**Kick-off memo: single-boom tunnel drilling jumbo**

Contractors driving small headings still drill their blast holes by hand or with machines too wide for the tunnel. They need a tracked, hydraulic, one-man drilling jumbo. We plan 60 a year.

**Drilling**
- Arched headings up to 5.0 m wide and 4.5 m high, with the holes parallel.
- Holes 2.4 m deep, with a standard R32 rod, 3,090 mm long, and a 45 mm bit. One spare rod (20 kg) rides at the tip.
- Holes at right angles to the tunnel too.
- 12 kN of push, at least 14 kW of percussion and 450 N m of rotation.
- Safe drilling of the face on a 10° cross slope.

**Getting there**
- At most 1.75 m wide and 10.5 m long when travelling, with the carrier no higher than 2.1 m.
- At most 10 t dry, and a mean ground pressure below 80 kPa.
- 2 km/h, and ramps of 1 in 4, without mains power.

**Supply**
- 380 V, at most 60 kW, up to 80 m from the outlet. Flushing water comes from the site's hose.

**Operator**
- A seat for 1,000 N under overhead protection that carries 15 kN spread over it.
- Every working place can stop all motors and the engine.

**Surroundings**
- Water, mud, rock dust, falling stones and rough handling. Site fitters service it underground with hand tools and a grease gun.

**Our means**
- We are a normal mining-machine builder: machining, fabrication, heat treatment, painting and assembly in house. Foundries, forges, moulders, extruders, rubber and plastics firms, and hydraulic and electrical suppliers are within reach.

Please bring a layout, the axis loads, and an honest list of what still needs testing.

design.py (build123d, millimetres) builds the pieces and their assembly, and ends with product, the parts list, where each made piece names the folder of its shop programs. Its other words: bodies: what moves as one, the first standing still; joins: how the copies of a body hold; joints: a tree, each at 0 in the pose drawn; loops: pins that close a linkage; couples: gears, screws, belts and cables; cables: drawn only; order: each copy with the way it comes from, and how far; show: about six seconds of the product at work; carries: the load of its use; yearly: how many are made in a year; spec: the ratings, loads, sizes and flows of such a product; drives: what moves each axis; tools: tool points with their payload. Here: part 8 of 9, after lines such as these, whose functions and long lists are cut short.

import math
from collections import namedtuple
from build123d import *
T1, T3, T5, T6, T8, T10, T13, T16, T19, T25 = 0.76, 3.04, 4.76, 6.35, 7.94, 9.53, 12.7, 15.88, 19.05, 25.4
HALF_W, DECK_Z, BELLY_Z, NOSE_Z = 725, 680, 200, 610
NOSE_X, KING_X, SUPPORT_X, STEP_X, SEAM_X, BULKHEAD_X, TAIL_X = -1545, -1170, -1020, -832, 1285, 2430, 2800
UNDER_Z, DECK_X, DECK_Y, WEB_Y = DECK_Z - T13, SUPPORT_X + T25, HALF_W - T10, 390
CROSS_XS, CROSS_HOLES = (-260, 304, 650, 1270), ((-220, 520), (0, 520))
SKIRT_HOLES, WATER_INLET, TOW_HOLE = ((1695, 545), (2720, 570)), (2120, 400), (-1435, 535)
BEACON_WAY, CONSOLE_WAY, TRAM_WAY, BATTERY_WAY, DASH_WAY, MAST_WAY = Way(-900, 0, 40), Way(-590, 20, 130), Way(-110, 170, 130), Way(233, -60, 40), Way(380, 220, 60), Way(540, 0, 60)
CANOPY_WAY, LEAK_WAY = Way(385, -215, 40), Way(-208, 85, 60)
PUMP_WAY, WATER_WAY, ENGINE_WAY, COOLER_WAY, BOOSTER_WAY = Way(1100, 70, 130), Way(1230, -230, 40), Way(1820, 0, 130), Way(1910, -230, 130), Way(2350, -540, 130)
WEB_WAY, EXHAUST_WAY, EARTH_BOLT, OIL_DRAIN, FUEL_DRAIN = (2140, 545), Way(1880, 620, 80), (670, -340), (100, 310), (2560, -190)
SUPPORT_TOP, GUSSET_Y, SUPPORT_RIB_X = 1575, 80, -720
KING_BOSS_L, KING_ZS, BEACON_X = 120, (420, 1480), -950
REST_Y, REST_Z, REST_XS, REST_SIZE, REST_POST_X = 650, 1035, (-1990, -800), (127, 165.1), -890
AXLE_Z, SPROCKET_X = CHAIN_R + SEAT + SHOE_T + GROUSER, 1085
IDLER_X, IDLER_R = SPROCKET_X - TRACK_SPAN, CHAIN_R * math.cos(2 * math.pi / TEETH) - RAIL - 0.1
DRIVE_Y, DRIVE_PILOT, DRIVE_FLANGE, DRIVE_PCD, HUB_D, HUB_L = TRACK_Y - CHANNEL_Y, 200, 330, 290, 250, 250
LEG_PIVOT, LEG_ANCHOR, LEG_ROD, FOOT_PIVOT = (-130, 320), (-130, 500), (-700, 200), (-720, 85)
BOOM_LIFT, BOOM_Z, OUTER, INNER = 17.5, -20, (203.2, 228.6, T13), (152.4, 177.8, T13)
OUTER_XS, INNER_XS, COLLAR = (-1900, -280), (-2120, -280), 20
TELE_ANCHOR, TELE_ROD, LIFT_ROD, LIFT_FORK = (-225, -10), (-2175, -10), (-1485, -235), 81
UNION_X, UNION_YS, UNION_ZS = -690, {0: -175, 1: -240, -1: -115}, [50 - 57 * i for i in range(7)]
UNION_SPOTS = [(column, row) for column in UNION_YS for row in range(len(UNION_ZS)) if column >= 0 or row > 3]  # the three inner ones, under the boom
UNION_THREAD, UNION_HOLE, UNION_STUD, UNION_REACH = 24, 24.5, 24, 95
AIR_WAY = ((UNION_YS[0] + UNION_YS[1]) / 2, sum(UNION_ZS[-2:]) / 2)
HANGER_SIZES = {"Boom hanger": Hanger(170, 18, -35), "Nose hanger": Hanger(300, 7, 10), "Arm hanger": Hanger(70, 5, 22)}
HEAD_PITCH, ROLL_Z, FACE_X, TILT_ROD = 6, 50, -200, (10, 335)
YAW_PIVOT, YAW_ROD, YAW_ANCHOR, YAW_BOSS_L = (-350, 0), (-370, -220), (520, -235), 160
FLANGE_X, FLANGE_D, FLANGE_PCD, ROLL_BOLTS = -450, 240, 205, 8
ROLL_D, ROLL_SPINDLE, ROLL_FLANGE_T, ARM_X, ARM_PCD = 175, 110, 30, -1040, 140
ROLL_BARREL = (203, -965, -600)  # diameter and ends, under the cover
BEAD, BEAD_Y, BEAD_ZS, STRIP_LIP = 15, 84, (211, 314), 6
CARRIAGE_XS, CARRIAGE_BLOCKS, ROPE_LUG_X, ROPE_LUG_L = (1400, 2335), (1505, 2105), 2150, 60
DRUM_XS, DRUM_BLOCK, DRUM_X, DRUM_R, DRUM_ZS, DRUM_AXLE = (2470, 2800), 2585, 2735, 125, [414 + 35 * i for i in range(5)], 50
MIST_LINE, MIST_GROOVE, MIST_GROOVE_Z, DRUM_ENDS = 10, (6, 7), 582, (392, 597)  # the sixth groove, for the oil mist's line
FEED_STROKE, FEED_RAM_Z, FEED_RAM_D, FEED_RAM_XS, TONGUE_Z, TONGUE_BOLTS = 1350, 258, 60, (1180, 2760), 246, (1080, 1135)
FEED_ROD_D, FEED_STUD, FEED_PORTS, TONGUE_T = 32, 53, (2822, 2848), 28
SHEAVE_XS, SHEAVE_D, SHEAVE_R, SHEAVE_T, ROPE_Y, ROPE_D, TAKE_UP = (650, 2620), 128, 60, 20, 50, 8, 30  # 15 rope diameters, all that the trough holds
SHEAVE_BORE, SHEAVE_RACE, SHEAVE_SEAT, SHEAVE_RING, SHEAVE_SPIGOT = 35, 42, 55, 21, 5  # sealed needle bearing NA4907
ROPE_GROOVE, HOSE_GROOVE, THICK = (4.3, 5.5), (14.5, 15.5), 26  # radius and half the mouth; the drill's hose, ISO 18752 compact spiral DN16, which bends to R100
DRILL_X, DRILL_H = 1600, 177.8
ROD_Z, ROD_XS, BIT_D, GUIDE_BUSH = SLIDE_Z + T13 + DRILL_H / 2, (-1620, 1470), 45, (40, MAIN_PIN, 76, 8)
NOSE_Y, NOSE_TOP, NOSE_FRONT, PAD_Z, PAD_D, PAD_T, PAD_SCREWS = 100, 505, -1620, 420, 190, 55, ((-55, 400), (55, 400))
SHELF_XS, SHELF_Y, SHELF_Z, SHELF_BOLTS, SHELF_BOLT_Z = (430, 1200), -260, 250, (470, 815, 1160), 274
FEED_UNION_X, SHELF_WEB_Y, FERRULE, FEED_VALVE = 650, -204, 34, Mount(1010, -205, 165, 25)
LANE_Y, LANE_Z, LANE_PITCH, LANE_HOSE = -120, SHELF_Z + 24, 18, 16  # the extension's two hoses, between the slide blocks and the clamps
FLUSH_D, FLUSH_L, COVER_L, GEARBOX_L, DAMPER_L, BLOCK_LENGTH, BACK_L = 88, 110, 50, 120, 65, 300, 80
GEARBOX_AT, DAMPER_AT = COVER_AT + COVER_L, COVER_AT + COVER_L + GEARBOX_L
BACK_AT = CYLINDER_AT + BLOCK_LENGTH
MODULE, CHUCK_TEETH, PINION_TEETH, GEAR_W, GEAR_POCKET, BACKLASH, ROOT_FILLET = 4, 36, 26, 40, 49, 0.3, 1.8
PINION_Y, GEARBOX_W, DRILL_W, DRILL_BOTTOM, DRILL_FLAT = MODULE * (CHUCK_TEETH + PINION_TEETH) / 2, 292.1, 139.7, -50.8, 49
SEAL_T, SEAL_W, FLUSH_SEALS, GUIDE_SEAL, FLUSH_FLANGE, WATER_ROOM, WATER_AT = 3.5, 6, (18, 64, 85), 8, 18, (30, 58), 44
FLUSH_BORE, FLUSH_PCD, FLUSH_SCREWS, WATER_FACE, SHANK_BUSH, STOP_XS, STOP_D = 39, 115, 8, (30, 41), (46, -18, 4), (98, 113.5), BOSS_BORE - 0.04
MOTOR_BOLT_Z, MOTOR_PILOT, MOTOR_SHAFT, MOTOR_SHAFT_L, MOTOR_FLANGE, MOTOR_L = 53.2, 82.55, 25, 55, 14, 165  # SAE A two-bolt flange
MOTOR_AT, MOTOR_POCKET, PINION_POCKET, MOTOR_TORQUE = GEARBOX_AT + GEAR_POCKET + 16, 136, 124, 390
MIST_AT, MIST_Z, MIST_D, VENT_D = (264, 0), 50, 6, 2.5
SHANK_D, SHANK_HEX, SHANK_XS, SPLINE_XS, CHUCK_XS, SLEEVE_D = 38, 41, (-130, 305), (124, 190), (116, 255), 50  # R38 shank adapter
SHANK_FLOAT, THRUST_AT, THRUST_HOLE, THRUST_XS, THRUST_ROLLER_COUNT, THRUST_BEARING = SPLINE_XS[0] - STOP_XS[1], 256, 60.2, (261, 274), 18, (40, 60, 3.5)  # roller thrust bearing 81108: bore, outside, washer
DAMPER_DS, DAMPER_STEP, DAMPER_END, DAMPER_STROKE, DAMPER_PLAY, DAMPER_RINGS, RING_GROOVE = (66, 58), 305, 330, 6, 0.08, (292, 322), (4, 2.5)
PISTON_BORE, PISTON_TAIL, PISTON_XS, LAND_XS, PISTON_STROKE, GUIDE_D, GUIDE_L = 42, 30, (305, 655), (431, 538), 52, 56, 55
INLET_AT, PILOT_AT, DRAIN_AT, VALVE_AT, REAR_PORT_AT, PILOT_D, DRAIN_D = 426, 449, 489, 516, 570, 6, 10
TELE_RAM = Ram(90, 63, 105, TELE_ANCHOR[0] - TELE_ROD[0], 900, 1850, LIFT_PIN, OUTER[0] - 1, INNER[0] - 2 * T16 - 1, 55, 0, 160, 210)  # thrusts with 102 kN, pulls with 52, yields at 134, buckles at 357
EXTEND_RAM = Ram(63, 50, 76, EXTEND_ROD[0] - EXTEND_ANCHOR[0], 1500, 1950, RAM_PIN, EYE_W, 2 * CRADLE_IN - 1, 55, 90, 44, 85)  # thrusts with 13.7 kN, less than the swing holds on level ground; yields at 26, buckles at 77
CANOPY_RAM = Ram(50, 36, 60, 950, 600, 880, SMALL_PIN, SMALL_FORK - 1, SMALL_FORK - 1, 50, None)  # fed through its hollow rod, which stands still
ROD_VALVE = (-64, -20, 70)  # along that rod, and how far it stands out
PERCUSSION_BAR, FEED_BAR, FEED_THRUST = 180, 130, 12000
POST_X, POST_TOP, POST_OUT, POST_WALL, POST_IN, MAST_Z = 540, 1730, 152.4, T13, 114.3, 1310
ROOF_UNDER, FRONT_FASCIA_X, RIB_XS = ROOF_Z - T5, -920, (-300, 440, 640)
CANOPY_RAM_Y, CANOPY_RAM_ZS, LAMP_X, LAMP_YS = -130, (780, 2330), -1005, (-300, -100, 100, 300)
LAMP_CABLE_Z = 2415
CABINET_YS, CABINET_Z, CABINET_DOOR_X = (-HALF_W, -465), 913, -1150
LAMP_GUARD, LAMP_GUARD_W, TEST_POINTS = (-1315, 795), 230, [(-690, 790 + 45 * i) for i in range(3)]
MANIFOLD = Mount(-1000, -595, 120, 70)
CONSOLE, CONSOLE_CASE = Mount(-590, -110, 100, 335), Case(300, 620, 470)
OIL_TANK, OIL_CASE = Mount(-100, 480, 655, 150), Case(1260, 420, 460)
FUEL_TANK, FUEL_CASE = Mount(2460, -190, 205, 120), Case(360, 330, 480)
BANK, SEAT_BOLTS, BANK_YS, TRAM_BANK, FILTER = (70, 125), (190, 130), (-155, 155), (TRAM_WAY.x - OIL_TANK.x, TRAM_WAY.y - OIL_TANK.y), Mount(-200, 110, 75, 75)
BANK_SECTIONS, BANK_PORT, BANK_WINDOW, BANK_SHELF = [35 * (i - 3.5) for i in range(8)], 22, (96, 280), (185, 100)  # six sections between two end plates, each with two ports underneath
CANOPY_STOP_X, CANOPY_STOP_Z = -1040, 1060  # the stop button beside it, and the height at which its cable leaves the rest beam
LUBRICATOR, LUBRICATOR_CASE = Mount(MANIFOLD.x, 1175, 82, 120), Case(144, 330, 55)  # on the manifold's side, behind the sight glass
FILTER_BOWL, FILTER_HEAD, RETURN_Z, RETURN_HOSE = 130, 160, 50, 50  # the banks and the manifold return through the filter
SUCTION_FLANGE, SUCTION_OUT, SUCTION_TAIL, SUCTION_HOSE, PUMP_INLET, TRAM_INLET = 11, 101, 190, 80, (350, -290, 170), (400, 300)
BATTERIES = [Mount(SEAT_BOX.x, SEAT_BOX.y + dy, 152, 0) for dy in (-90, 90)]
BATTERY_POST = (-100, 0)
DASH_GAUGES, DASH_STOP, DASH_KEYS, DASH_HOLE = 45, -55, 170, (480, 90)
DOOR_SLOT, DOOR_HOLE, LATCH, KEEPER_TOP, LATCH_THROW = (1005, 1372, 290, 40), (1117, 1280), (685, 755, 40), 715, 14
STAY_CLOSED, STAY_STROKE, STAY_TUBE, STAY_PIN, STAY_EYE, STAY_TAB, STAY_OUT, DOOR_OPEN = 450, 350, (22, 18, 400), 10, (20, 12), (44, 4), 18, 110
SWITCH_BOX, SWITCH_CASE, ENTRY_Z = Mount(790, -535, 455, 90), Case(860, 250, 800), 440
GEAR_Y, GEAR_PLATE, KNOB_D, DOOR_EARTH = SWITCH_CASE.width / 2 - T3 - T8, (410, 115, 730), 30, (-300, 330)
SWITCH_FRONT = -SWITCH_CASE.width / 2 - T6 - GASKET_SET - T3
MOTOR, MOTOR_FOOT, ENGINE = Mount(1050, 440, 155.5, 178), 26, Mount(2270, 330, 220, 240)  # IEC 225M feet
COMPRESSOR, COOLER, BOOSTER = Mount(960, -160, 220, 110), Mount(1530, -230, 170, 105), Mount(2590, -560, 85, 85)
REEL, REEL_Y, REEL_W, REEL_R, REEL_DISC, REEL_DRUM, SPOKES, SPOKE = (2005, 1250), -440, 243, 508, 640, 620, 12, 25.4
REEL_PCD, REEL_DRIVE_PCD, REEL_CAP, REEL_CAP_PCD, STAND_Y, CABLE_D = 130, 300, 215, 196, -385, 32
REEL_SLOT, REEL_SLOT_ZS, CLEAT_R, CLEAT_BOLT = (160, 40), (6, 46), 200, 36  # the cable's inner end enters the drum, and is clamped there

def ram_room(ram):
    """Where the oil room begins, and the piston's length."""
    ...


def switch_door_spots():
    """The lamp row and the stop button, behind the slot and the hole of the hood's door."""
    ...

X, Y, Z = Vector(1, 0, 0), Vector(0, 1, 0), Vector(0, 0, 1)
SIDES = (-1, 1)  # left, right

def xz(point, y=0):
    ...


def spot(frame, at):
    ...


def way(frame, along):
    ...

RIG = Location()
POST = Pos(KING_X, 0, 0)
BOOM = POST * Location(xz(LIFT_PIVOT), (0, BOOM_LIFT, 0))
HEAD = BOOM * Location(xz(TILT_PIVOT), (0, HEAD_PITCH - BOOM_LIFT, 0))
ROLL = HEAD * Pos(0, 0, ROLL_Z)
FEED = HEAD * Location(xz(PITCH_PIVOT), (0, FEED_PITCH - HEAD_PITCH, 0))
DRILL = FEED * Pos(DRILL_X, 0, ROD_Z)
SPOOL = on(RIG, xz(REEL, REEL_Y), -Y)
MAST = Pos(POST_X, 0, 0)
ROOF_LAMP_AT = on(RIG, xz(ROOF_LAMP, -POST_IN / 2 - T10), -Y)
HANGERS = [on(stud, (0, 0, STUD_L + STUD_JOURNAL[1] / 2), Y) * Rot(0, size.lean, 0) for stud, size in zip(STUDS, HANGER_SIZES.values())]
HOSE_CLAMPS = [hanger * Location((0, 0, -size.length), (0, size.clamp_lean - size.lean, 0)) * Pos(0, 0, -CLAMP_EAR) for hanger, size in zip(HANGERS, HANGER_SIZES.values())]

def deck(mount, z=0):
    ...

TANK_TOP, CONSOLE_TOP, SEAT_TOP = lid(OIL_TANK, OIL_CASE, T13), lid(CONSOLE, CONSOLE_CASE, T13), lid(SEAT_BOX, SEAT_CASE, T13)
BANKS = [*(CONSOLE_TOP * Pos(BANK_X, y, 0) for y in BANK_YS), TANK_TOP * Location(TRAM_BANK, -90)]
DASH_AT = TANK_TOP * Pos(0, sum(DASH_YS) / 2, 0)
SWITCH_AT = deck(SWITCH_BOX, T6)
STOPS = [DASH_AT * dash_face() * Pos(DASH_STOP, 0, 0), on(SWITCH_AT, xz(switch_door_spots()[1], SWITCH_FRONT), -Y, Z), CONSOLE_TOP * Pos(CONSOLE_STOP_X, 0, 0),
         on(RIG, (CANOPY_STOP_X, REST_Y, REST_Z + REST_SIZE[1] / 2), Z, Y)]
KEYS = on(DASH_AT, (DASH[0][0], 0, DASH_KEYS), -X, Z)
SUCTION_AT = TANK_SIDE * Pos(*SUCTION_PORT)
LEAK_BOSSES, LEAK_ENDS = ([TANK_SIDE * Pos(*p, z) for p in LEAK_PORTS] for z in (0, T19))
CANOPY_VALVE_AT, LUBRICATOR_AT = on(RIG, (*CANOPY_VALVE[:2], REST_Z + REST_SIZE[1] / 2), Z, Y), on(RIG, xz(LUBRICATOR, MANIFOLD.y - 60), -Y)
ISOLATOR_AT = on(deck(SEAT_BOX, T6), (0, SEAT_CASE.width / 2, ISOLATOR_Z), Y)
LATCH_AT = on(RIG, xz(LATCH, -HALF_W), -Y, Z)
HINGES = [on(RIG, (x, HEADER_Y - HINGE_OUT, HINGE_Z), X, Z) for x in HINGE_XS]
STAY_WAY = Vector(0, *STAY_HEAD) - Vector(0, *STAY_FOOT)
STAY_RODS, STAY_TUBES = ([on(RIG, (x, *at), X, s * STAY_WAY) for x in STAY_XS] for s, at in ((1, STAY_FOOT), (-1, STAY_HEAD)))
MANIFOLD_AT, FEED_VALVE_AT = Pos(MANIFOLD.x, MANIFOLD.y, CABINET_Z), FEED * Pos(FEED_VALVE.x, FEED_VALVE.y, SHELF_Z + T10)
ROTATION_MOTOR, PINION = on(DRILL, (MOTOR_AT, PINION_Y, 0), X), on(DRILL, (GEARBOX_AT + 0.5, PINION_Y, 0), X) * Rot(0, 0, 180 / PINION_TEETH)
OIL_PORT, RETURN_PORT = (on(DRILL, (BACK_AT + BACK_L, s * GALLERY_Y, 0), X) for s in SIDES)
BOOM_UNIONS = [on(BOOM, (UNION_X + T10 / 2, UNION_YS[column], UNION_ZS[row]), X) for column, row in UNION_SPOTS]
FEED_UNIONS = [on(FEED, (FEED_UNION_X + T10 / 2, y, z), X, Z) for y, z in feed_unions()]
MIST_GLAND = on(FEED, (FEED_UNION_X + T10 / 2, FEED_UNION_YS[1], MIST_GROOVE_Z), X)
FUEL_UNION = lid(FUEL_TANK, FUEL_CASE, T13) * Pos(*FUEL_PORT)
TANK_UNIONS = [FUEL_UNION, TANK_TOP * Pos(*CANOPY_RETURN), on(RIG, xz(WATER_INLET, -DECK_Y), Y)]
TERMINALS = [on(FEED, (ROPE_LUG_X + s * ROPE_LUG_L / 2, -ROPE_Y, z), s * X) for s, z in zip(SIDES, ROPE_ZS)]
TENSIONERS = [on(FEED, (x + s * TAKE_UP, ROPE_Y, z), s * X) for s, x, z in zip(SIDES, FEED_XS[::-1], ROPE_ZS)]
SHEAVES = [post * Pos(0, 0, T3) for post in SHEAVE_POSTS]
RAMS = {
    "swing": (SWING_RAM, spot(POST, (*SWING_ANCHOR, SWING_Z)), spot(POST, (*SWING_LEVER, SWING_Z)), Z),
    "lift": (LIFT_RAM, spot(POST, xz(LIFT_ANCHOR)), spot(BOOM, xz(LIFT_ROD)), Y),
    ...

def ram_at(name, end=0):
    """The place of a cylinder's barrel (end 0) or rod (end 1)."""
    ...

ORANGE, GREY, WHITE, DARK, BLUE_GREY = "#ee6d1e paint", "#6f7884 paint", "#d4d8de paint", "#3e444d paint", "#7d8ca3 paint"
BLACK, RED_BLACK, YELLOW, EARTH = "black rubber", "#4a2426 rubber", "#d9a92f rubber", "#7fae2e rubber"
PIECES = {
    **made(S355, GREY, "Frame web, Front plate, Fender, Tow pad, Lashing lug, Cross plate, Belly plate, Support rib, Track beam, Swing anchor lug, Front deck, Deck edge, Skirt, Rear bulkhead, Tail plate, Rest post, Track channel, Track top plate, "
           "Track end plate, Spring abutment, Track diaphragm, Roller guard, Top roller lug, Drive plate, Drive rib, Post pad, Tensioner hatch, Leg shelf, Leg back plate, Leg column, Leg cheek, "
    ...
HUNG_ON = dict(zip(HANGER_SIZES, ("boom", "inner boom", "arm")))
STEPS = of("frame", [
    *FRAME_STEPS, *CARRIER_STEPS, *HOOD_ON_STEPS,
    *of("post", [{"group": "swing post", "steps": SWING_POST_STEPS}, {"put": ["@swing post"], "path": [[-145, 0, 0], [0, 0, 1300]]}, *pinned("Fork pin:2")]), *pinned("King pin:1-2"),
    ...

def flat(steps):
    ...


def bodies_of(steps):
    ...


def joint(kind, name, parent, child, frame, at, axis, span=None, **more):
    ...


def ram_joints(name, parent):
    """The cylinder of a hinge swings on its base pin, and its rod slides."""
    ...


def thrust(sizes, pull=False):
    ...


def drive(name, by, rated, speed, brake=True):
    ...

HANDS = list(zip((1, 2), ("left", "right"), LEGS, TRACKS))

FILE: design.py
LEVERED = {"swing": ("frame", "post"), "lift": ("post", "boom"), "tilt": ("inner boom", "head"), "head swing": ("head", "knuckle"), "pitch": ("cradle", "arm"), "extension": ("feed", "cradle"),
           "canopy": ("canopy", "frame"), "left leg": ("frame", "left leg"), "right leg": ("frame", "right leg")}
JOINTS = [
    joint("hinge", "swing", "frame", "post", POST, (0, 0, KING_ZS[1]), Z, (-35, 35)),
    joint("hinge", "lift", "post", "boom", BOOM, (0, 0, 0), Y, (-16 - BOOM_LIFT, 55 - BOOM_LIFT)),
    joint("slide", "telescope", "boom", "inner boom", BOOM, (OUTER_XS[0], 0, BOOM_Z), -X, (0, TELE_RAM.stroke)),
    joint("hinge", "tilt", "inner boom", "head", HEAD, (0, 0, 0), Y, (BOOM_LIFT - HEAD_PITCH - 55, BOOM_LIFT - HEAD_PITCH + 16)),
    joint("hinge", "head swing", "head", "knuckle", ROLL, YAW_PIVOT, Z, (-35, 35)),
    joint("hinge", "roll", "knuckle", "arm", ROLL, (FLANGE_X - 100, 0, 0), X, (-180, 180)),
    joint("hinge", "pitch", "arm", "cradle", FEED, (0, 0, 0), Y, (-93, 4)),
    joint("slide", "extension", "cradle", "feed", FEED, (0, 0, BEAD_ZS[0]), -X, (0, EXTEND_RAM.stroke)),
    joint("slide", "drill feed", "feed", "carriage", FEED, (CARRIAGE_BLOCKS[0], 0, BEAD_ZS[1]), -X, (0, 2 * FEED_STROKE)),
    joint("slide", "feed barrel", "feed", "feed barrel", FEED, (FEED_RAM_XS[1], 0, FEED_RAM_Z), -X, (0, FEED_STROKE)),
    joint("hinge", "rotation", "carriage", "chuck", DRILL, (GEARBOX_AT, 0, 0), X),
    joint("slide", "shank", "chuck", "drill steel", DRILL, (SPLINE_XS[1], 0, 0), -X, (0, SHANK_FLOAT), holds_by="load"),  # the blow drives it forward, the rock pushes it back
    joint("hinge", "pinion", "carriage", "pinion", DRILL, (GEARBOX_AT, PINION_Y, 0), X),
    joint("slide", "damper", "carriage", "damper", DRILL, (DAMPER_STEP, 0, 0), X, (0, DAMPER_STROKE), holds_by="load"),  # oil holds it forward, the recoil drives it back
    joint("slide", "percussion", "carriage", "piston", DRILL, (LAND_XS[0], 0, 0), X, (0, PISTON_STROKE)),
    joint("hinge", "hose drum", "feed barrel", "hose drum", FEED, (DRUM_X, 0, DRUM_ZS[1]), Z),
    *(joint("hinge", f"{end} sheave", "feed barrel", f"{end} sheave", sheave, (0, 0, SHEAVE_T / 2), Z) for end, sheave in zip(("front", "rear"), SHEAVES)),
    joint("slide", "canopy", "frame", "canopy", MAST, (0, 0, POST_TOP), Z, (-CANOPY_RAM.stroke, 0)),
    joint("slide", "latch", "hood door", "latch", LATCH_AT, (0, 0, -15), X, (0, LATCH_THROW)),
    joint("hinge", "hood door", "frame", "hood door", HINGES[0], (0, 0, 0), -Z, (0, DOOR_OPEN), after={"latch": LATCH_THROW}, holds_by=["Latch bolt-1", "Latch keeper-1"]),
    *(j for i, rod in enumerate(STAY_RODS, 1) for j in (
        joint("hinge", f"stay rod {i}", "frame", f"stay rod {i}", rod, (0, 0, 0), Z),
        joint("slide", f"stay tube {i}", f"stay rod {i}", f"stay tube {i}", rod, (STAY_CLOSED / 2, 0, 0), X, (STAY_CLOSED - STAY_WAY.length, STAY_CLOSED + STAY_STROKE - STAY_WAY.length)))),
    joint("hinge", "reel", "frame", "reel", SPOOL, (0, 0, -40), Z),
    *(joint("hinge", name.lower(), body, name.lower(), place, (0, 0, 0), Y, slack=True) for (name, body), place in zip(HUNG_ON.items(), HANGERS)),
    *(j for _, hand, leg, track in HANDS for j in (
        joint("hinge", f"{hand} leg", "frame", f"{hand} leg", leg, xz(LEG_PIVOT), Y, (-8, 40)),
        joint("hinge", f"{hand} foot", f"{hand} leg", f"{hand} foot", leg, xz(FOOT_PIVOT), Y, (-30, 108), holds_by="load", after={f"{hand} leg": 35}),
        joint("hinge", f"{hand} track", "frame", f"{hand} track", track, (SPROCKET_X, 0, AXLE_Z), Y),
        joint("hinge", f"{hand} idler", "frame", f"{hand} idler", track, (IDLER_X, 0, AXLE_Z), Y))),
    *(j for name, (parent, _) in LEVERED.items() for j in ram_joints(name, parent)),
]


def torque(name, pull=False):
    sizes, base, tip, axis = RAMS[name]
    pivot = next(j["at"] for j in JOINTS if j["name"] == name)
    return thrust(sizes, pull) * abs((base - pivot).cross((tip - base).normalized()).dot(axis)) / 1000


# The manifold puts the lift and tilt cylinders in series, and the swing and head swing cylinders, so that the feed stays parallel within 2 degrees; a bypass moves each alone.
# On level ground the load-holding valves bear the full thrust of a face hole; holes across the tunnel need a lower setting, which is still to be worked out.
DRIVES_LIST = [
    *(drive(name, f"{name.capitalize()} barrel, {name.capitalize()} rod", torque(name, name != "lift"), 8) for name in ("swing", "lift", "tilt", "head swing", "pitch")),
    drive("telescope", "Telescope barrel, Telescope rod", thrust(TELE_RAM), 100),
    drive("roll", "Roll shaft, Roll housing", 9800, 15),  # piston 175 / 80, 270 of stroke a turn, 200 bar, 60 per cent through the splines
    drive("extension", "Extension barrel, Extension rod", thrust(EXTEND_RAM), 100),
    drive("drill feed", "Feed rod, Feed barrel", FEED_THRUST, 300),  # of the 12.8 kN that the ropes get
    drive("rotation", "Rotation motor, Rotation shaft", MOTOR_TORQUE * CHUCK_TEETH / PINION_TEETH, 1500, False),
    drive("percussion", "Drill cylinder, Piston", PERCUSSION_BAR / 10 * math.pi / 4 * (SHANK_D**2 - PISTON_TAIL**2), 12000, False),
    drive("canopy", "Canopy rod, Canopy barrel", thrust(CANOPY_RAM), 50),
    drive("reel", "Reel drive, Reel hub", 300, 120),
    *(d for i, hand, _, _ in HANDS for d in (drive(f"{hand} leg", f"Leg barrel:{i}, Leg rod:{i}", torque(f"{hand} leg"), 15), drive(f"{hand} track", f"Travel motor:{i}, Travel hub:{i}", 7000, 170))),
]


# ---- Hoses, ropes and cables. A station is (body, place, heading)


def laid(d, corners, body="frame", frame=RIG):
    """A run that is clipped down: straights between the corners, and bends of 3.4 diameters."""
    points = [spot(frame, corner) for corner in corners]
    ways = [(b - a).normalized() for a, b in zip(points, points[1:])]
    stations = [(body, points[0], ways[0])]
    for point, before, after in zip(points[1:], ways, ways[1:]):
        setback = 3.4 * d * math.tan(math.radians(before.get_angle(after)) / 2)
        stations += [(body, point - before * setback, before), (body, point + after * setback, after)] * (setback > 2)
    return stations + [(body, points[-1], ways[-1])]


def hung(body, *points, frame=RIG):
    """Points of a free loop; each heads from the one before to the one after."""
    return [(body, spot(frame, point), None) for point in points]


def port(body, frame, at, heading):
    return [(body, spot(frame, at), way(frame, heading))]


def beside(corners, offset):
    """The corners of a run that keeps beside another, starting at this offset from it."""
    points = [Vector(corner) for corner in corners]
    ways = [(b - a).normalized() for a, b in zip(points, points[1:])]
    shifted = []
    for point, before, after in zip(points, ways[:1] + ways, ways + ways[-1:]):
        offset = offset - before * (offset.dot(before + after) / (1 + before.dot(after)))
        shifted.append(point + offset)
    return shifted


def ram_port(name, s):
    """Into one of the two ports of a cylinder's valve."""
    sizes = RAMS[name][0]
    return port(f"{name} barrel", ram_at(name) * Rot(sizes.ports, 0, 0), (ram_room(sizes)[0] + 90 + 20 * s, 0, sizes.tube / 2 + 30), -Z)


def headed(stations):
    ahead = [((p - a[1]).normalized() + (b[1] - p).normalized()).normalized() if t is None else t for a, (_, p, t), b in zip(stations[:1] + stations, stations, stations[1:] + stations[-1:])]
    return [(body, p, t) for (body, p, _), t in zip(stations, ahead)]


def cable(d, stations, finish=BLACK):
    return {"d": d, "finish": finish, "through": [[body, [round(v, 1) for v in p], [round(v, 3) for v in t.normalized()]] for body, p, t in headed(stations)]}


def run(d, *corners, finish=BLACK, body="frame", frame=RIG):
    return cable(d, laid(d, corners, body, frame), finish)


def through(i):
    return port(list(HANGER_SIZES)[i].lower(), HOSE_CLAMPS[i], (0, 0, 0), -X)


THIN, ROOT_HOSE, MAIN_HOSE, SMALL_HOSE, WIRE = 16, 24, 32, 14, 10
MANIFOLD_FRONT, MANIFOLD_SIDE, MANIFOLD_TOP = MANIFOLD.x - 95, MANIFOLD.y + 60, CABINET_Z + 405

# From the manifold to the boom's unions: the loop of the top row, and that of the bottom row.
ROOT_LOOPS = ([(-1420, -590, 1300), (-1540, -490, 1200), (-1660, -320, 1060), (-1750, -240, 1270), (-1775, -240, 1540)], [(-1420, -590, 985), (-1520, -560, 860), (-1710, -450, 775), (-1915, -290, 980), (-1935, -240, 1250)])
BUNDLE = headed([
    *through(0), *hung("boom", (-3210, -340, 1340), (-3350, -460, 1110)), *hung("inner boom", (-3555, -500, 1020), (-3715, -460, 1150), (-3690, -340, 1440)), *through(1),
    *hung("inner boom", (-4120, -360, 1590), (-4600, -620, 1320)), *hung("arm", (-4885, -590, 1520), (-4950, -420, 1810)), *through(2),
    *hung("arm", (-5235, -300, 2215), (-4935, -320, 2590)), *port("cradle", RIG, (-4600, -260, 2910), X + Z),
])
# Each boom hose: its union (column, row), its size, its seat in the bundle (radius, angle), and how many of the bundle's stations it keeps.
Hose = namedtuple("Hose", "column row d radius angle stations")
DRILL_HOSES = [Hose(1, 4 - i, THICK, 29.5, angle, 15) for i, angle in enumerate((240, 180, 120, 60, 0))]
VALVE_HOSES = [Hose(1, 5, THIN, 45.8, 300, 14), Hose(-1, 4, THIN, 33, 315, 14), Hose(-1, 5, THIN, 33, 285, 14), Hose(-1, 6, THIN, 18, 300, 14)]  # the drill feed's pair, and the extension's
TILT_HOSES, YAW_HOSES, ROLL_HOSES = ([Hose(0, row + i, THIN, 45.5, angle + 60 * i, stations) for i in (0, 1)] for row, angle, stations in ((0, 90, 7), (2, 330, 7), (4, 210, 8)))
PITCH_HOSES = [Hose(i, 6, THIN, 8.2, 30 + 180 * i, 13) for i in (0, 1)]
AIR_HOSE = Hose(0.5, 5.5, WIRE, 47.5, 0, 15)


def root_loop(column, row):
    share = row / (len(UNION_ZS) - 1)
    loop = [Vector(a) * (1 - share) + Vector(b) * share + Vector(10, 45, 0) * (1 - column) for a, b in zip(*ROOT_LOOPS)]
    return hung("frame", *loop[:3]) + hung("boom", *loop[3:])


def root_hose(column, row):
    start = port("frame", RIG, (MANIFOLD_FRONT, MANIFOLD.y - 36 * column, MANIFOLD_TOP - 52 * row), -X)
    end = port("boom", BOOM_UNIONS[UNION_SPOTS.index((column, row))], (0, 0, UNION_REACH), -Z)
    return cable(ROOT_HOSE, start + root_loop(column, row) + end, RED_BLACK if (row + column) % 3 == 1 else BLACK)


def bundled(hose):
    u, v = hose.radius * math.cos(math.radians(hose.angle)), hose.radius * math.sin(math.radians(hose.angle))
    return [(body, p + Y.cross(t).cross(t).normalized() * u + Y.cross(t).normalized() * v, t) for body, p, t in BUNDLE[: hose.stations]]


def boom_hose(hose, *rest):
    """From its union along the bundle, then on by itself."""
    start = port("boom", BOOM_UNIONS[UNION_SPOTS.index(hose[:2])], (0, 0, -UNION_REACH), -Z)
    fan = hung("boom", (-1200, (UNION_YS[hose.column] - 215) / 2, 0.6 * UNION_ZS[hose.row] - 60), frame=BOOM)
    return cable(hose.d, start + fan + bundled(hose) + [station for part in rest for station in part])


def round_drum(z):
    r = DRUM_R - 14
    return [station for at, heading in (((0, -r, z), X), ((r, 0, z), Y), ((0, r, z), -X)) for station in port("feed barrel", FEED * Pos(DRUM_X, 0, 0), at, heading)]


def drum_hose(z, *rest):
    """From the feed's unions round the hose drum to the drill."""
    return cable(THICK, port("feed", FEED_UNIONS[DRUM_ZS.index(z)], (0, 0, UNION_REACH), Z) + round_drum(z) + [station for part in rest for station in part])

def air_line():
    """Oil mist, in one length from the lubricator to the drill's gear housing."""
    root = port("frame", LUBRICATOR_AT, (-LUBRICATOR_CASE.length / 2, MANIFOLD_TOP - 52 * AIR_HOSE.row - LUBRICATOR.y, 30), -X) + root_loop(AIR_HOSE.column, AIR_HOSE.row) + port("boom", BOOM, (UNION_X, *AIR_WAY), -X)
    drill = laid(WIRE, [(680, 150, 135), (400, 150, 200), (*MIST_AT, 200), (*MIST_AT, DRILL_H / 2 + 45)], "carriage", DRILL)
    return cable(WIRE, root + bundled(AIR_HOSE) + laid(MIST_LINE, [(0, 0, -T10), (0, 0, 35)], "feed", MIST_GLAND) + round_drum(MIST_GROOVE_Z) + drill)


def rope(i, s):
    """From one end of the beam round a sheave of the feed cylinder to the carriage."""
    turn = [station for at, heading in (((0, SHEAVE_R), s * X), ((s * SHEAVE_R, 0), -Y), ((0, -SHEAVE_R), -s * X)) for station in port("feed barrel", SHEAVES[i], (*at, SHEAVE_RING / 2), heading)]
    return cable(ROPE_D, port("feed", TENSIONERS[i], (0, 0, 55), Z) + turn + port("carriage", TERMINALS[i], (0, 0, 55), -Z), "steel")


def from_manifold(s, x, z, *rest):
    return cable(THIN, port("frame", RIG, (x + 10 * s, MANIFOLD_SIDE, z), Y) + [station for part in rest for station in part], RED_BLACK if s > 0 else BLACK)


VALVE_Z = SHELF_Z + 70
BOOM_HOSES = [
    *(root_hose(column, row) for column, row in UNION_SPOTS),
    *(boom_hose(hose, port("feed", union, (0, 0, -UNION_REACH), Z)) for hose, union in zip(DRILL_HOSES, FEED_UNIONS)),
    *(boom_hose(hose, hung("feed", (400, -320, 215 + 17 * i), frame=FEED), laid(THIN, [(750, -345, z), (915 + 30 * i, -345, z), (915 + 30 * i, FEED_VALVE.y - 40, z)], "feed", FEED))
      for i, (z, hose) in enumerate(zip(range(VALVE_Z - 27, VALVE_Z + 28, 18), VALVE_HOSES))),
    *(boom_hose(hose, hung("inner boom", (-4040, -340, 1900 + 9 * s), (-3680, -365, 2140 + 9 * s), (-3290, -365, 2380 + 9 * s), (-3020, -180, 2385 + 9 * s), (-2800 + 18 * s, -65, 2400)), ram_port("tilt", -s)) for s, hose in zip(SIDES, TILT_HOSES)),
    *(boom_hose(hose, hung("head", (-4065, -360, 1885 + 9 * s), (-3650, -385, 2130 + 9 * s), (-3330, -450, 2225 + 9 * s)), ram_port("head swing", s)) for s, hose in zip(SIDES, YAW_HOSES)),
    *(boom_hose(hose, hung("inner boom", (-4380 + 9 * s, -270, 1560), (-4250 + 9 * s, -110, 1740)), hung("knuckle", (-4060 + 9 * s, -40, 1930)), port("knuckle", ROLL, (FLANGE_X - T25 - ROLL_FLANGE_T / 2, 12 * s, -FLANGE_D / 2), Z)) for s, hose in zip(SIDES, ROLL_HOSES)),
    *(boom_hose(hose, hung("arm", (-4800, -260, 2570 + 9 * s), (-4380, -220, 2560 + 9 * s)), ram_port("pitch", s)) for s, hose in zip(SIDES, PITCH_HOSES)),
    cable(WIRE, port("arm", ROLL, (-790, 0, ROLL_BARREL[0] / 2), Z) + hung("arm", (-800, -65, 152), (-840, -152, 90), (-940, -152, 0), frame=ROLL) + port("arm", ROLL, (ARM_X + 30, -ROLL_D / 2, 0), Y)),  # to the roll unit's front chamber
    drum_hose(DRUM_ZS[0], port("carriage", RETURN_PORT, (0, 0, 45), -Z)),  # return
    *(drum_hose(z, port("carriage", DRILL, (BACK_AT + BACK_L, PINION_Y, 20 * s), -X), port("carriage", ROTATION_MOTOR, (0, 20 * s, MOTOR_L), -Z)) for s, z in zip(SIDES, DRUM_ZS[1:3])),  # rotation, each way
    drum_hose(DRUM_ZS[3], port("carriage", OIL_PORT, (0, 0, 45), -Z)),  # percussion
    drum_hose(DRUM_ZS[4], laid(THICK, [(640, 110, 135), (300, 110, 135), (170, 110, 195), (WATER_AT, 0, 195), (WATER_AT, 0, WATER_FACE[1] + 45)], "carriage", DRILL)),  # flushing
    air_line(),
    rope(0, -1), rope(1, 1),
    *(run(THIN, (FEED_VALVE.x + 135, FEED_VALVE.y + 20 + 10 * s, VALVE_Z - 30), (1260, FEED_VALVE.y + 20 + 10 * s, VALVE_Z - 30), (1400, -140 + 10 * s, FEED_RAM_Z), (x, -140 + 10 * s, FEED_RAM_Z), (x, -24, FEED_RAM_Z), body="feed", frame=FEED)
      for s, x in zip((1, -1), FEED_PORTS)),
    *(cable(LANE_HOSE, laid(LANE_HOSE, [(FEED_VALVE.x - 135, -180, LANE_Z + 20), (830, -180, LANE_Z + 20), *((x, LANE_Y + s * LANE_PITCH / 2, LANE_Z) for x in (770, -850))], "feed", FEED) + hung("feed", (-1150, -160 + 9 * s, 200), (-1040 + 9 * s, -200, 105), frame=FEED)
            + ram_port("extension", s), finish) for s, finish in zip(SIDES, (ORANGE, BLACK))),
    *(from_manifold(s, -1070, 1230, hung("frame", (-1250, -330, 1120 + 9 * s), (-1400, -330, 830 + 14 * s)), hung("post", (-1590, -270, 800 + 14 * s), (-1665 - 14 * s, -240, 1030)), ram_port("lift", s)) for s in SIDES),
    *(from_manifold(s, -1070, 1290, hung("frame", (-1250, -320, 1250 + 9 * s)), hung("post", (-1480, -130, 1230 + 9 * s)), hung("boom", (-1530, 11 * s, 1370)), port("boom", BOOM, (OUTER_XS[1] + 20, 11 * s, TELE_ANCHOR[1] - TELE_RAM.tube / 2 - 20), -X),
                    port("boom", ram_at("telescope"), (ram_room(TELE_RAM)[0] + 45, -11 * s, TELE_RAM.tube / 2 + 20), X)) for s in SIDES),
]

TRUNK_Y, TRUNK_Z, TRUNK_END = -235, 545, (-1030, MANIFOLD_SIDE, 1100)
PUMP_Z, COOLER_TOP, FILTER_AT = DECK_Z + 230, DECK_Z + 235, spot(TANK_TOP, (*FILTER[:2], RETURN_Z))
SUCTION_START, SUCTION_END = spot(SUCTION_AT, (SUCTION_TAIL, 0, T19 + SUCTION_OUT)), spot(deck(MOTOR), PUMP_INLET)
HOSE_LANE_X = CROSS_XS[1] - 110  # from here the tramming bank's hoses run through the cross plates
TANK_LANE_Y, LOOM_END = OIL_TANK.y - OIL_CASE.width / 2 - 11, 130


def trunk(d, u, v, *corners, finish=RED_BLACK):
    """One of four hoses that run along the left web to the frame's nose, and hang in a fan from there up to the manifold."""
    i = (u + 1) // 2 + 1 - v
    lane = [(x, TRUNK_Y + 18 * u, TRUNK_Z + 18 * v) for x in (880, -1180 - 65 * i)]
    loop = hung("frame", (-1330 - 80 * i, -290, 690), (-1290 - 60 * i, -410, 880 + 25 * i), (-1170, -375 + 18 * u, 1085 - 18 * v))
    return cable(d, laid(d, [*corners, *lane]) + loop + port("frame", RIG, Vector(TRUNK_END) + Vector(18 * u, 0, -18 * v), -Y), finish)


def from_bank(i, section, s, drop):
    """Two corners that lead down from a port of a valve bank."""
    return [spot(BANKS[i], (s * BANK_PORT, BANK_SECTIONS[section], z)) for z in (0, -drop)]


def tram_drop(section, s, z):
    """From a port of the tramming bank through the deck, down to z."""
    return [*from_bank(2, section, s, 100), *dip(TRAM_WAY, 760, z, 21 * (section // 2 - 1.5), -s * (31.5 - 21 * (section % 2)))]


def to_travel_motor(s, inward, up):
    lane = [(HOSE_LANE_X, 35 * s, 510), (850, 35 * s, 510), (SPROCKET_X, 180 * s, AXLE_Z + 15), (SPROCKET_X, s * (DRIVE_Y - 50), AXLE_Z + 15)]
    return beside(lane, Vector(0, -s * inward, up))


def leak_line(i, z):
    """From a port of the tank's leak oil pad through the deck, down to z."""
    start = spot(LEAK_ENDS[i], (0, 0, 45))
    return [start, *dip(LEAK_WAY, start.Z, z, 0, 18 * (1 - i))]


def from_canopy_valve(i, z):
    """From the canopy's valve to the oil tank's side, at height z."""
    start = spot(CANOPY_VALVE_AT, (-50, 28 * i, 25))
    return [start, start - Y * 90, Vector(start.X, TANK_LANE_Y, z)]


def dip(way, top, bottom, dx=0, dy=0):
    """Two corners that lead straight through a hole in the deck."""
    return [(way.x + dx, way.y + dy, z) for z in (top, bottom)]


CARRIER_HOSES = [
    run(SUCTION_HOSE, SUCTION_START, SUCTION_START + X * 450, SUCTION_END - X * 200, SUCTION_END),  # suction, DN63
    run(RETURN_HOSE, spot(deck(MOTOR), (TRAM_INLET[0] + 25, PUMP_INLET[1], TRAM_INLET[1])), spot(deck(ENGINE), (-480, -160, TRAM_INLET[1]))),  # the tramming pump's suction, DN38
    run(RETURN_HOSE, (COOLER.x - 130, COOLER.y, COOLER_TOP), (COOLER.x - 130, COOLER.y, FILTER_AT.Z), (COOLER.x - 130, FILTER_AT.Y, FILTER_AT.Z), FILTER_AT + X * FILTER_HEAD / 2),  # from the cooler to the filter, DN38
    run(ROOT_HOSE, *from_bank(2, 0, -1, 120), (-415, 230, 1040), (-415, 230, FILTER_AT.Z + 26), *(FILTER_AT + Vector(35, -72, 0) * k + Z * 26 for k in (2, 1))),  # the tramming bank's return, to the filter
    trunk(MAIN_HOSE, 1, -1, (1590, 335, PUMP_Z), (1590, PUMP_WAY.y + 20, PUMP_Z), *dip(PUMP_WAY, PUMP_Z, 500, 15, 20), finish=BLACK),  # pressure
    trunk(MAIN_HOSE, -1, -1, (COOLER.x + 130, COOLER.y, COOLER_TOP), (COOLER.x + 130, COOLER.y, 1060), *dip(COOLER_WAY, 1060, 527, 15, -20)),  # return
    trunk(THICK, -1, 1, (COOLER.x - 205, COOLER.y, DECK_Z + 130), *dip(WATER_WAY, DECK_Z + 130, 563)),  # water, from the cooler
    run(THICK, (BOOSTER.x - 105, -560, 830), *dip(BOOSTER_WAY, 830, WEB_WAY[1], -15, -20), (WEB_WAY[0], -560, WEB_WAY[1]), (WEB_WAY[0], -210, WEB_WAY[1]), *dip(COOLER_WAY, WEB_WAY[1], DECK_Z + 130, -20, 20),
        (COOLER.x + 205, COOLER.y + 20, DECK_Z + 130)),  # water, from the booster
    run(THICK, (WATER_INLET[0], UNION_REACH - DECK_Y, WATER_INLET[1]), (WATER_INLET[0], -520, WATER_INLET[1]), *dip(BOOSTER_WAY, WATER_INLET[1], 785, 20, 20), (BOOSTER.x - 97, -520, 785)),  # water, from the inlet
    trunk(THIN, 1, 1, (COMPRESSOR.x + 130, COMPRESSOR.y, DECK_Z + 335), (COMPRESSOR.x + 130, COMPRESSOR.y, 1090), *dip(PUMP_WAY, 1090, 600, -10, -35)),  # air
    run(SMALL_HOSE, *(spot(MANIFOLD_AT, (-45, 20, z)) for z in (440, 500)), *(spot(LUBRICATOR_AT, (-45, LUBRICATOR_CASE.width / 2 + up, 30)) for up in (73, 0))),  # and from the manifold's air valve to the lubricator
    *(run(5, (STEP_X - 25, y, z), (x, y, z), (x, CABINET_YS[1] + 25, z), (x, CABINET_YS[1] + 25, 975), (x, MANIFOLD_SIDE, 975)) for x, (y, z) in zip((-955, -940, -925), TEST_POINTS)),  # percussion, rotation and feed, to the test points
    run(SMALL_HOSE, spot(FUEL_UNION, (0, 0, UNION_REACH)), (2360, -90, 1340), (2360, 30, 1340), (2360, 30, 1100), (2360, 160, 1100)),  # fuel
    run(SMALL_HOSE, (0, 0, -UNION_REACH), (0, 0, 30 - FUEL_CASE.height), frame=FUEL_UNION),
    run(50, (2070, 510, 1240), (EXHAUST_WAY.x, EXHAUST_WAY.y - 20, 1240), (EXHAUST_WAY.x, EXHAUST_WAY.y, 480), finish="steel"),  # exhaust
    *(run(20, (1755 + 12 * s, 370, PUMP_Z), (1755 + 12 * s, 30, PUMP_Z), (ENGINE_WAY.x - 25 + 12 * s, 0, 570), (1500, 12 * s, 570), *dip(CONSOLE_WAY, 570, 760, 25, 12 * s), *from_bank(i, 7 - 7 * i, 1, 200)[::-1])
      for i, s in enumerate(SIDES)),  # gear pump to the console's banks
    *(run(ROOT_HOSE, spot(bank, (0, 0, -LOOM_END)), *[spot(bank, (0, 0, -LOOM_END - 110))] * (s > 0), (bank.position.X, -310 + 13 * s, 866), (-930 + 13 * s, -310 + 13 * s, 866), (-930 + 13 * s, -340, 1030), (-930 + 13 * s, MANIFOLD_SIDE, 1030))
      for s, bank in zip(SIDES, BANKS)),  # pilot looms
    *(run(5, *from_bank(i, section, s, 40), *(spot(BANKS[i], (3 * s, BANK_SECTIONS[section] / 10, z - LOOM_END)) for z in (15, 0))) for i in (0, 1) for section in range(1, 7) for s in SIDES),  # and their tails
    run(20, *from_bank(1, 7, 1, 80), (CONSOLE.x, 75, 866), (-365, 75, 866), (-390, 130, FILTER_AT.Z), (-480, 260, FILTER_AT.Z), (-390, 440, FILTER_AT.Z), FILTER_AT + Vector(-41, -69, 0)),  # the banks' return, to the filter
    run(20, *from_bank(2, 0, 1, 80), (-290, 112, 866), (CONSOLE.x - 35, 112, 866), *from_bank(1, 7, -1, 80)[::-1]),  # the engine's oil, carried over to the console's banks
    run(20, *from_bank(0, 0, -1, 80), (CONSOLE.x - 50, -310, 892), (-875, -310, 892), (-875, -350, 1000), (-920, -400, 1080), (-920, MANIFOLD_SIDE, 1080)),  # and on to the manifold
    run(20, *tram_drop(7, 1, 470), (HOSE_LANE_X, 0, 490), (ENGINE_WAY.x + 40, 0, 490), (ENGINE_WAY.x + 40, 0, 980), (ENGINE_WAY.x + 40, 105, 980)),  # from the tramming pump
    *(run(20, *tram_drop(section, v, 510 + 12 * v), *to_travel_motor(s, 0, 12 * v)) for section, s in zip((3, 4), SIDES) for v in SIDES),  # tracks
    run(SMALL_HOSE, *tram_drop(5, 1, 545), *to_travel_motor(-1, 25, 22)),  # second speed: to the left motor, and on to the right one
    run(SMALL_HOSE, *((SPROCKET_X - 28, s * (DRIVE_Y - 50), AXLE_Z + 15) for s in SIDES)),
    *(run(SMALL_HOSE, *leak_line(1 - i, 450), (0, 12 * s, 450), *to_travel_motor(s, 24, 3)) for i, s in enumerate(SIDES)),  # the travel motors' case drains
    run(20, *leak_line(2, 425), (0, 12, 425), (HOSE_LANE_X, 12, 460), (950, 12, 460), *dip(PUMP_WAY, 460, 1110, -20, 35), *(spot(deck(MOTOR), (540, 0, z)) for z in (430, 345))),  # the piston pump's, from the top of its case
    *(cable(SMALL_HOSE, laid(SMALL_HOSE, [*tram_drop((3 + s) // 2, v, 600 + 8 * v), (-110 + 8 * s, -40, 600 + 8 * v), *beside([(-110 + 8 * s, -180, 535), (-1150, -180, 535), *front, (-1600, 280 * s, 640)], Vector(0, 8 * s, 8 * v))]) + hung("frame", (-1760, 375 * s, 648 + 8 * v)) + ram_port(f"{hand} leg", v), RED_BLACK)
      for s, hand, front in zip(SIDES, ("left", "right"), ([(-1400, -280, 570)], [(-1470, -230, 570), (-1470, 220, 590)])) for v in SIDES),
    run(SMALL_HOSE, *from_canopy_valve(1, 1080), (TRAM_WAY.x + 40, TANK_LANE_Y, 1080), *from_bank(2, 7, -1, 80)[::-1]),  # the canopy valve's supply
    run(SMALL_HOSE, *(spot(CANOPY_VALVE_AT, (0, 0, z)) for z in (85, 200)), *(spot(TANK_UNIONS[1], (0, 0, UNION_REACH + z)) for z in (65, 0))),  # and its return
    *(run(SMALL_HOSE, *from_canopy_valve((s - 1) // 2, 970 + 10 * s), (TRAM_WAY.x + 9 * s, TANK_LANE_Y, 970 + 10 * s), *dip(TRAM_WAY, 760, 586 + 8 * s, 9 * s, 52), (HOSE_LANE_X, 12, 586 + 8 * s),
          (CANOPY_WAY.x + 8 * s, 12, 586 + 8 * s), *dip(CANOPY_WAY, 605 + 8 * s, CANOPY_RAM_ZS[0] + 42, 8 * s), spot(ram_at("canopy", 1), (sum(ROD_VALVE[:2]) / 2, 10 * s, -ROD_VALVE[2]))) for s in SIDES),  # canopy: they end at the rod's foot, and never move
    *(run(SMALL_HOSE, *tram_drop(6, -s, 555), *beside([(HOSE_LANE_X, 45, 550), *dip(ENGINE_WAY, 550, 1200, 0, 45), (1970, 45, 1200), (1970, -95, 1200)], Y * 8 * s)) for s in SIDES),  # reel
    *(from_manifold(s, -1000, 980, hung("frame", (-1090, -420 + 10 * s, 960), (-1215 + 14 * s, -420, 820), (-1225 + 14 * s, -320, 670)), laid(THIN, beside([(-1110, -260, 615), (-541, -260, 615), (-541, 0, 578)], Y * -10 * s)), ram_port("swing", -s)) for s in SIDES),
]


def gear_wire(d, *corners, finish=BLACK):
    """A wire inside the switch box, by corners (x, distance from its gear plate, z)."""
    return run(d, *((x, GEAR_Y - off, z) for x, off, z in corners), finish=finish, frame=SWITCH_AT)


def leaving(x, z=548, y=45):
    """From under a unit of the switch box out through its back wall."""
    return [spot(SWITCH_AT, p) for p in ((x, y, z), (x, y, ENTRY_Z))]


def from_dash(start, i, *rest):
    out = spot(DASH_AT, xz(DASH_HOLE)) + Vector(14, 0, 0).rotate(Axis.Y, 72 * i)
    return run(WIRE, *start, out, (DASH_WAY.x, DASH_WAY.y + 11 * (i - 2), out.Z), (DASH_WAY.x, DASH_WAY.y + 11 * (i - 2), 625 - 12 * i), *rest)


def to_roof_lamp(dx):
    return [spot(ROOF_LAMP_AT, (dx, 0, z)) for z in (-POST_IN / 2 - T10, 0)]


def keys(i):
    return [spot(KEYS, (0, 12 * i, z)) for z in (0, -110)]


ENTRY, STARTER, LOOSE_TURN = SWITCH_AT.position.Z + ENTRY_Z, (2100, 160, 900), ((110, 515, -660), (150, 535, -670), (190, 565, -715), (235, 600, -750), (275, 605, -750), (310, 565, -745), (335, 535, -730))
CLEAT_Z = T10 + sum(REEL_SLOT_ZS) / 2
TIE_ANGLE, TIE = 292, ((520, 277), (600, 284), (622, 309), (596, 338), (512, 284))
DRIP_LOOP = ((445, 0), (445, 115), (330, 115), (330, 0))
INNER_TURN = ((150, 327, CLEAT_Z, 0, 0), (180, 308, CLEAT_Z, 0.2, 0), (225, 240, CLEAT_Z, 0.35, 0), (270, CLEAT_R, CLEAT_Z, 0, 0), (325, 225, 75, -0.1, 0.4), (385, 190, 165, 1.2, 0.3), (410, 75, 150, 9, -5))
POSTS = [spot(deck(mount, 220), (s * BATTERY_POST[0], BATTERY_POST[1], 0)) for mount in BATTERIES for s in SIDES[::-1]]  # minus, plus, fused plus, minus
WIRING = [
    cable(CABLE_D, [("reel", xz(REEL, y) + X.rotate(Axis.Y, -angle) * r, (Z.rotate(Axis.Y, -angle) + Y * (y - LOOSE_TURN[0][2]) / 900).normalized()) for angle, r, y in LOOSE_TURN], YELLOW),
    run(6, *map(xz, TIE), body="reel", frame=SPOOL * Rot(0, 0, TIE_ANGLE)),  # a strap ties the loose turn to the rim
    cable(CABLE_D, [*(station for angle, r, z, inward, up in INNER_TURN for station in port("reel", SPOOL * Rot(0, 0, angle), (r, 0, z), Vector(-inward, 1, up))),
                    *port("reel", SPOOL, (0, 0, 40), -Z), *port("reel", SPOOL, (0, 0, REEL_Y - STAND_Y - 195), -Z)], YELLOW),  # from the coil through the drum and the cleat to the slip rings
    run(CABLE_D, (2030, -95, 1290), (2030, 40, 1290), (1090, -20, 1290), (1090, -200, ENTRY), *leaving(300, 596, 8)[::-1], finish=YELLOW),  # slip rings to the main breaker
    run(CABLE_D, *leaving(30, 560, 8), (820, -200, ENTRY), (900, 150, 1310), (1170, 440, 1310), (1170, 440, DECK_Z + 540)),  # main motor
    run(SMALL_HOSE, *leaving(-110), (680, -310, ENTRY), (800, COMPRESSOR.y, 1000), (800, COMPRESSOR.y, DECK_Z + 208)),  # compressor
    run(SMALL_HOSE, *leaving(-250), (540, -315, ENTRY), (700, -345, 1000), (1750, -350, 1000), *dip(COOLER_WAY, 950, 575, -30, -20), (WEB_WAY[0] + 25, -250, 565), (WEB_WAY[0] + 25, -505, 565), *dip(BOOSTER_WAY, 565, 760, -25, 35),
        (2460, -505, 880), (2460, -560, 1060), (BOOSTER.x - 60, BOOSTER.y, 1060)),  # booster
    *(gear_wire(WIRE, (250 + 12 * i, 100 + 14 * i, 700), (250 + 12 * i, 100 + 14 * i, 755), (10 + 20 * i, 100 + 14 * i, 755), (10 + 20 * i, 100 + 14 * i, 652)) for i in range(3)),  # three 25 mm2 cores to the soft starter
    *(gear_wire(SMALL_HOSE, (290 + 20 * i, 50 + 16 * i, 700), (290 + 20 * i, 50 + 16 * i, 755), (x, 50 + 16 * i, 755), (x, 50 + 16 * i, 652)) for i, x in enumerate((-110, -250))),  # breaker to the small starters
    gear_wire(WIRE, (350, 30, 596), (350, 30, 330), (-280, 30, 330), (-280, 30, 252)),  # breaker to transformer
    gear_wire(WIRE, (-220, 30, 148), (-220, 30, 90), (-30, 30, 90), (-30, 30, 148)),  # transformer to charger
    gear_wire(WIRE, (-250, 45, 148), (-250, 45, 70), (280, 45, 70), (280, 45, 148)),  # 24 V to the relays
    gear_wire(WIRE, (270, 45, 252), (270, 45, 350), (175, 60, 470), (175, 60, 548)),
    gear_wire(WIRE, (115, 30, 600), (75, 30, 600)),  # relay to the starters' coils
    *(gear_wire(WIRE, (a, 30, 600), (b, 30, 600)) for a, b in ((-15, -65), (-155, -205))),
    *(gear_wire(WIRE, (x, GEAR_Y - SWITCH_FRONT, z), (x, 195, z), (150, 195, 600 + dz), (150, 100, 600 + dz)) for (x, z), dz in zip(switch_door_spots(), (12, -12))),  # lamp row and stop button
    gear_wire(WIRE, (250, 110, 596), (250, 110, 300), (-117, 110, 300), (-117, 110, 218), (-117, 32, 218), finish=EARTH),  # the trailing cable's earth core
    gear_wire(6, (-117, 32, 182), (-117, 200, 182), (DOOR_EARTH[0], 200, DOOR_EARTH[1] - 50), (DOOR_EARTH[0], GEAR_Y - SWITCH_FRONT - T3 - 4, DOOR_EARTH[1] - 8), finish=EARTH),
    run(WIRE, *(spot(SWITCH_AT, p) for p in ((-117, GEAR_Y - 15, 252), (-117, 65, 300), (-180, 65, 360), (-180, 65, ENTRY_Z))), (610, -340, ENTRY), (610, -340, DECK_Z + 5), (EARTH_BOLT[0] - 9, -340, DECK_Z + 5), finish=EARTH),  # the frame's earth
    run(WIRE, *leaving(110, 252, 70), (900, -300, ENTRY), (1300, 0, 1120), (STARTER[0], 0, 1100), (STARTER[0], 0, 940), (STARTER[0], STARTER[1], 940)),  # charger to the batteries' terminals on the starter
    *(run(SMALL_HOSE, *start, *dip(BATTERY_WAY, 955, 545, 0, 8 * s), (1500, BATTERY_WAY.y + 8 * s, 545), *dip(ENGINE_WAY, 545, STARTER[2], 20 + 9 * s, -45), (STARTER[0] + 12 * s, -45, STARTER[2]),
          (STARTER[0] + 12 * s, STARTER[1], STARTER[2]), finish=finish)
      for s, start, finish in zip(SIDES, ([POSTS[0], POSTS[0] + Z * 55], [spot(ISOLATOR_AT, (12, 0, 0)), spot(ISOLATOR_AT, (12, 0, -60))]), (BLACK, "red rubber"))),
    run(SMALL_HOSE, POSTS[2] + Z * 8, POSTS[2] + Z * 56, spot(ISOLATOR_AT, (-12, 0, -45)), spot(ISOLATOR_AT, (-12, 0, 0)), finish="red rubber"),  # fuse to master switch
    run(SMALL_HOSE, POSTS[1], POSTS[1] + Z * 48, POSTS[3] + Z * 48, POSTS[3]),  # joins the batteries
    from_dash(keys(-1), 0, (520, -45, 490), (1700, -45, 490), *dip(ENGINE_WAY, 490, 860, -40, 30), (STARTER[0], 30, 860), (STARTER[0], STARTER[1], 860)),  # supply and engine key
    from_dash([spot(STOPS[0], (0, 0, z)) for z in (0, -80)], 1, (520, -20, 470), (1000, -20, 470), *dip(PUMP_WAY, 470, 1150, -40, 0), (960, -250, ENTRY), *leaving(170, y=75)[::-1]),  # stop button and motor start
    from_dash([spot(STOPS[0], (0, 11, z)) for z in (0, -95)], 3, (DASH_WAY.x + 12, 62, 535), (-400, 62, 535), *dip(CONSOLE_WAY, 535, 800, 35, -20), *(spot(STOPS[2], (0, -5.5, z)) for z in (-120, 0))),  # the console's stop button
    run(WIRE, STOPS[3].position, (CANOPY_STOP_X, REST_Y, CANOPY_STOP_Z), (CANOPY_STOP_X, 500, CANOPY_STOP_Z), (-800, 235, 840), (-400, 235, 840), (-400, 110, 840), (-500, 20, 840),
        *(spot(STOPS[2], (0, 5.5, z)) for z in (-90, 0))),  # from there to the one beside the roof's lever
    run(6, spot(STOPS[0], (0, -11, 0)), spot(STOPS[0], (0, -11, -50)), spot(KEYS, (20, 0, -60)), spot(KEYS, (20, 0, 0))),  # the stop buttons' second contacts, to the fuel solenoid's line
    from_dash(keys(0), 2, (DASH_WAY.x, 50, 520), (-500, 50, 520), *dip(BEACON_WAY, 520, 1400), (BEACON_X, 0, 1480), (BEACON_X, 0, SUPPORT_TOP)),
    cable(WIRE, laid(WIRE, [*keys(1), (368, 540, 1249), (DASH_WAY.x, DASH_WAY.y + 22, 1249), (DASH_WAY.x, DASH_WAY.y + 22, 577), *dip(MAST_WAY, 577, 1200, 0, -15)])
          + laid(WIRE, [(POST_X + 30, 0, 1900), (POST_X + 30, 0, LAMP_CABLE_Z), *((x, 0, LAMP_CABLE_Z - drop) for x, drop in DRIP_LOOP), *to_roof_lamp(20)], "canopy")),  # a spiral cable inside the post
    run(WIRE, *to_roof_lamp(-20)[::-1], (FRONT_FASCIA_X - 22, 0, LAMP_CABLE_Z), (LAMP_X + 25, -40, 2428), (LAMP_X + 8, LAMP_YS[1] + 15, 2428), body="canopy"),
    *(run(8, (LAMP_X, a + 17, 2428), (LAMP_X, b - 17, 2428), body="canopy") for a, b in zip(LAMP_YS, LAMP_YS[1:])),
]
PILOT = spot(DRILL, (PILOT_AT, 0, DRILL_FLAT - 5))

product = {
    "name": "Single-boom crawler tunnel drilling jumbo",
    "yearly": 60,
    "pieces": PIECES,
    "bodies": bodies_of(STEPS),
    "joins": [join for step in flat(STEPS) for join in step.get("joins", [])],  # welds are MAG fillets
    "joints": JOINTS,
    "loops": [{"between": [f"{name} rod", child], "at": RAMS[name][2], "axis": RAMS[name][3]} for name, (_, child) in LEVERED.items()]
    + [{"between": [f"stay tube {i}", "hood door"], "at": tube.position, "axis": X} for i, tube in enumerate(STAY_TUBES, 1)],
    "couples": [
        {"follows": "feed barrel", "drive": "drill feed", "ratio": 0.5, "cable": True},
        {"follows": "pinion", "drive": "rotation", "ratio": -CHUCK_TEETH / PINION_TEETH, "between": ["Pinion-1", "Chuck-1"]},
        *({"follows": f"{hand} idler", "drive": f"{hand} track", "between": [f"Idler-{i}", f"Sprocket-{i}"], "belt": f"Track chain-{i}"} for i, hand, _, _ in HANDS),
    ],
    "drives": DRIVES_LIST,
    "tools": [{"on": "Nose plate-1", "at": spot(FEED, (NOSE_FRONT - PAD_T, 0, ROD_Z)), "payload_kg": 20}],
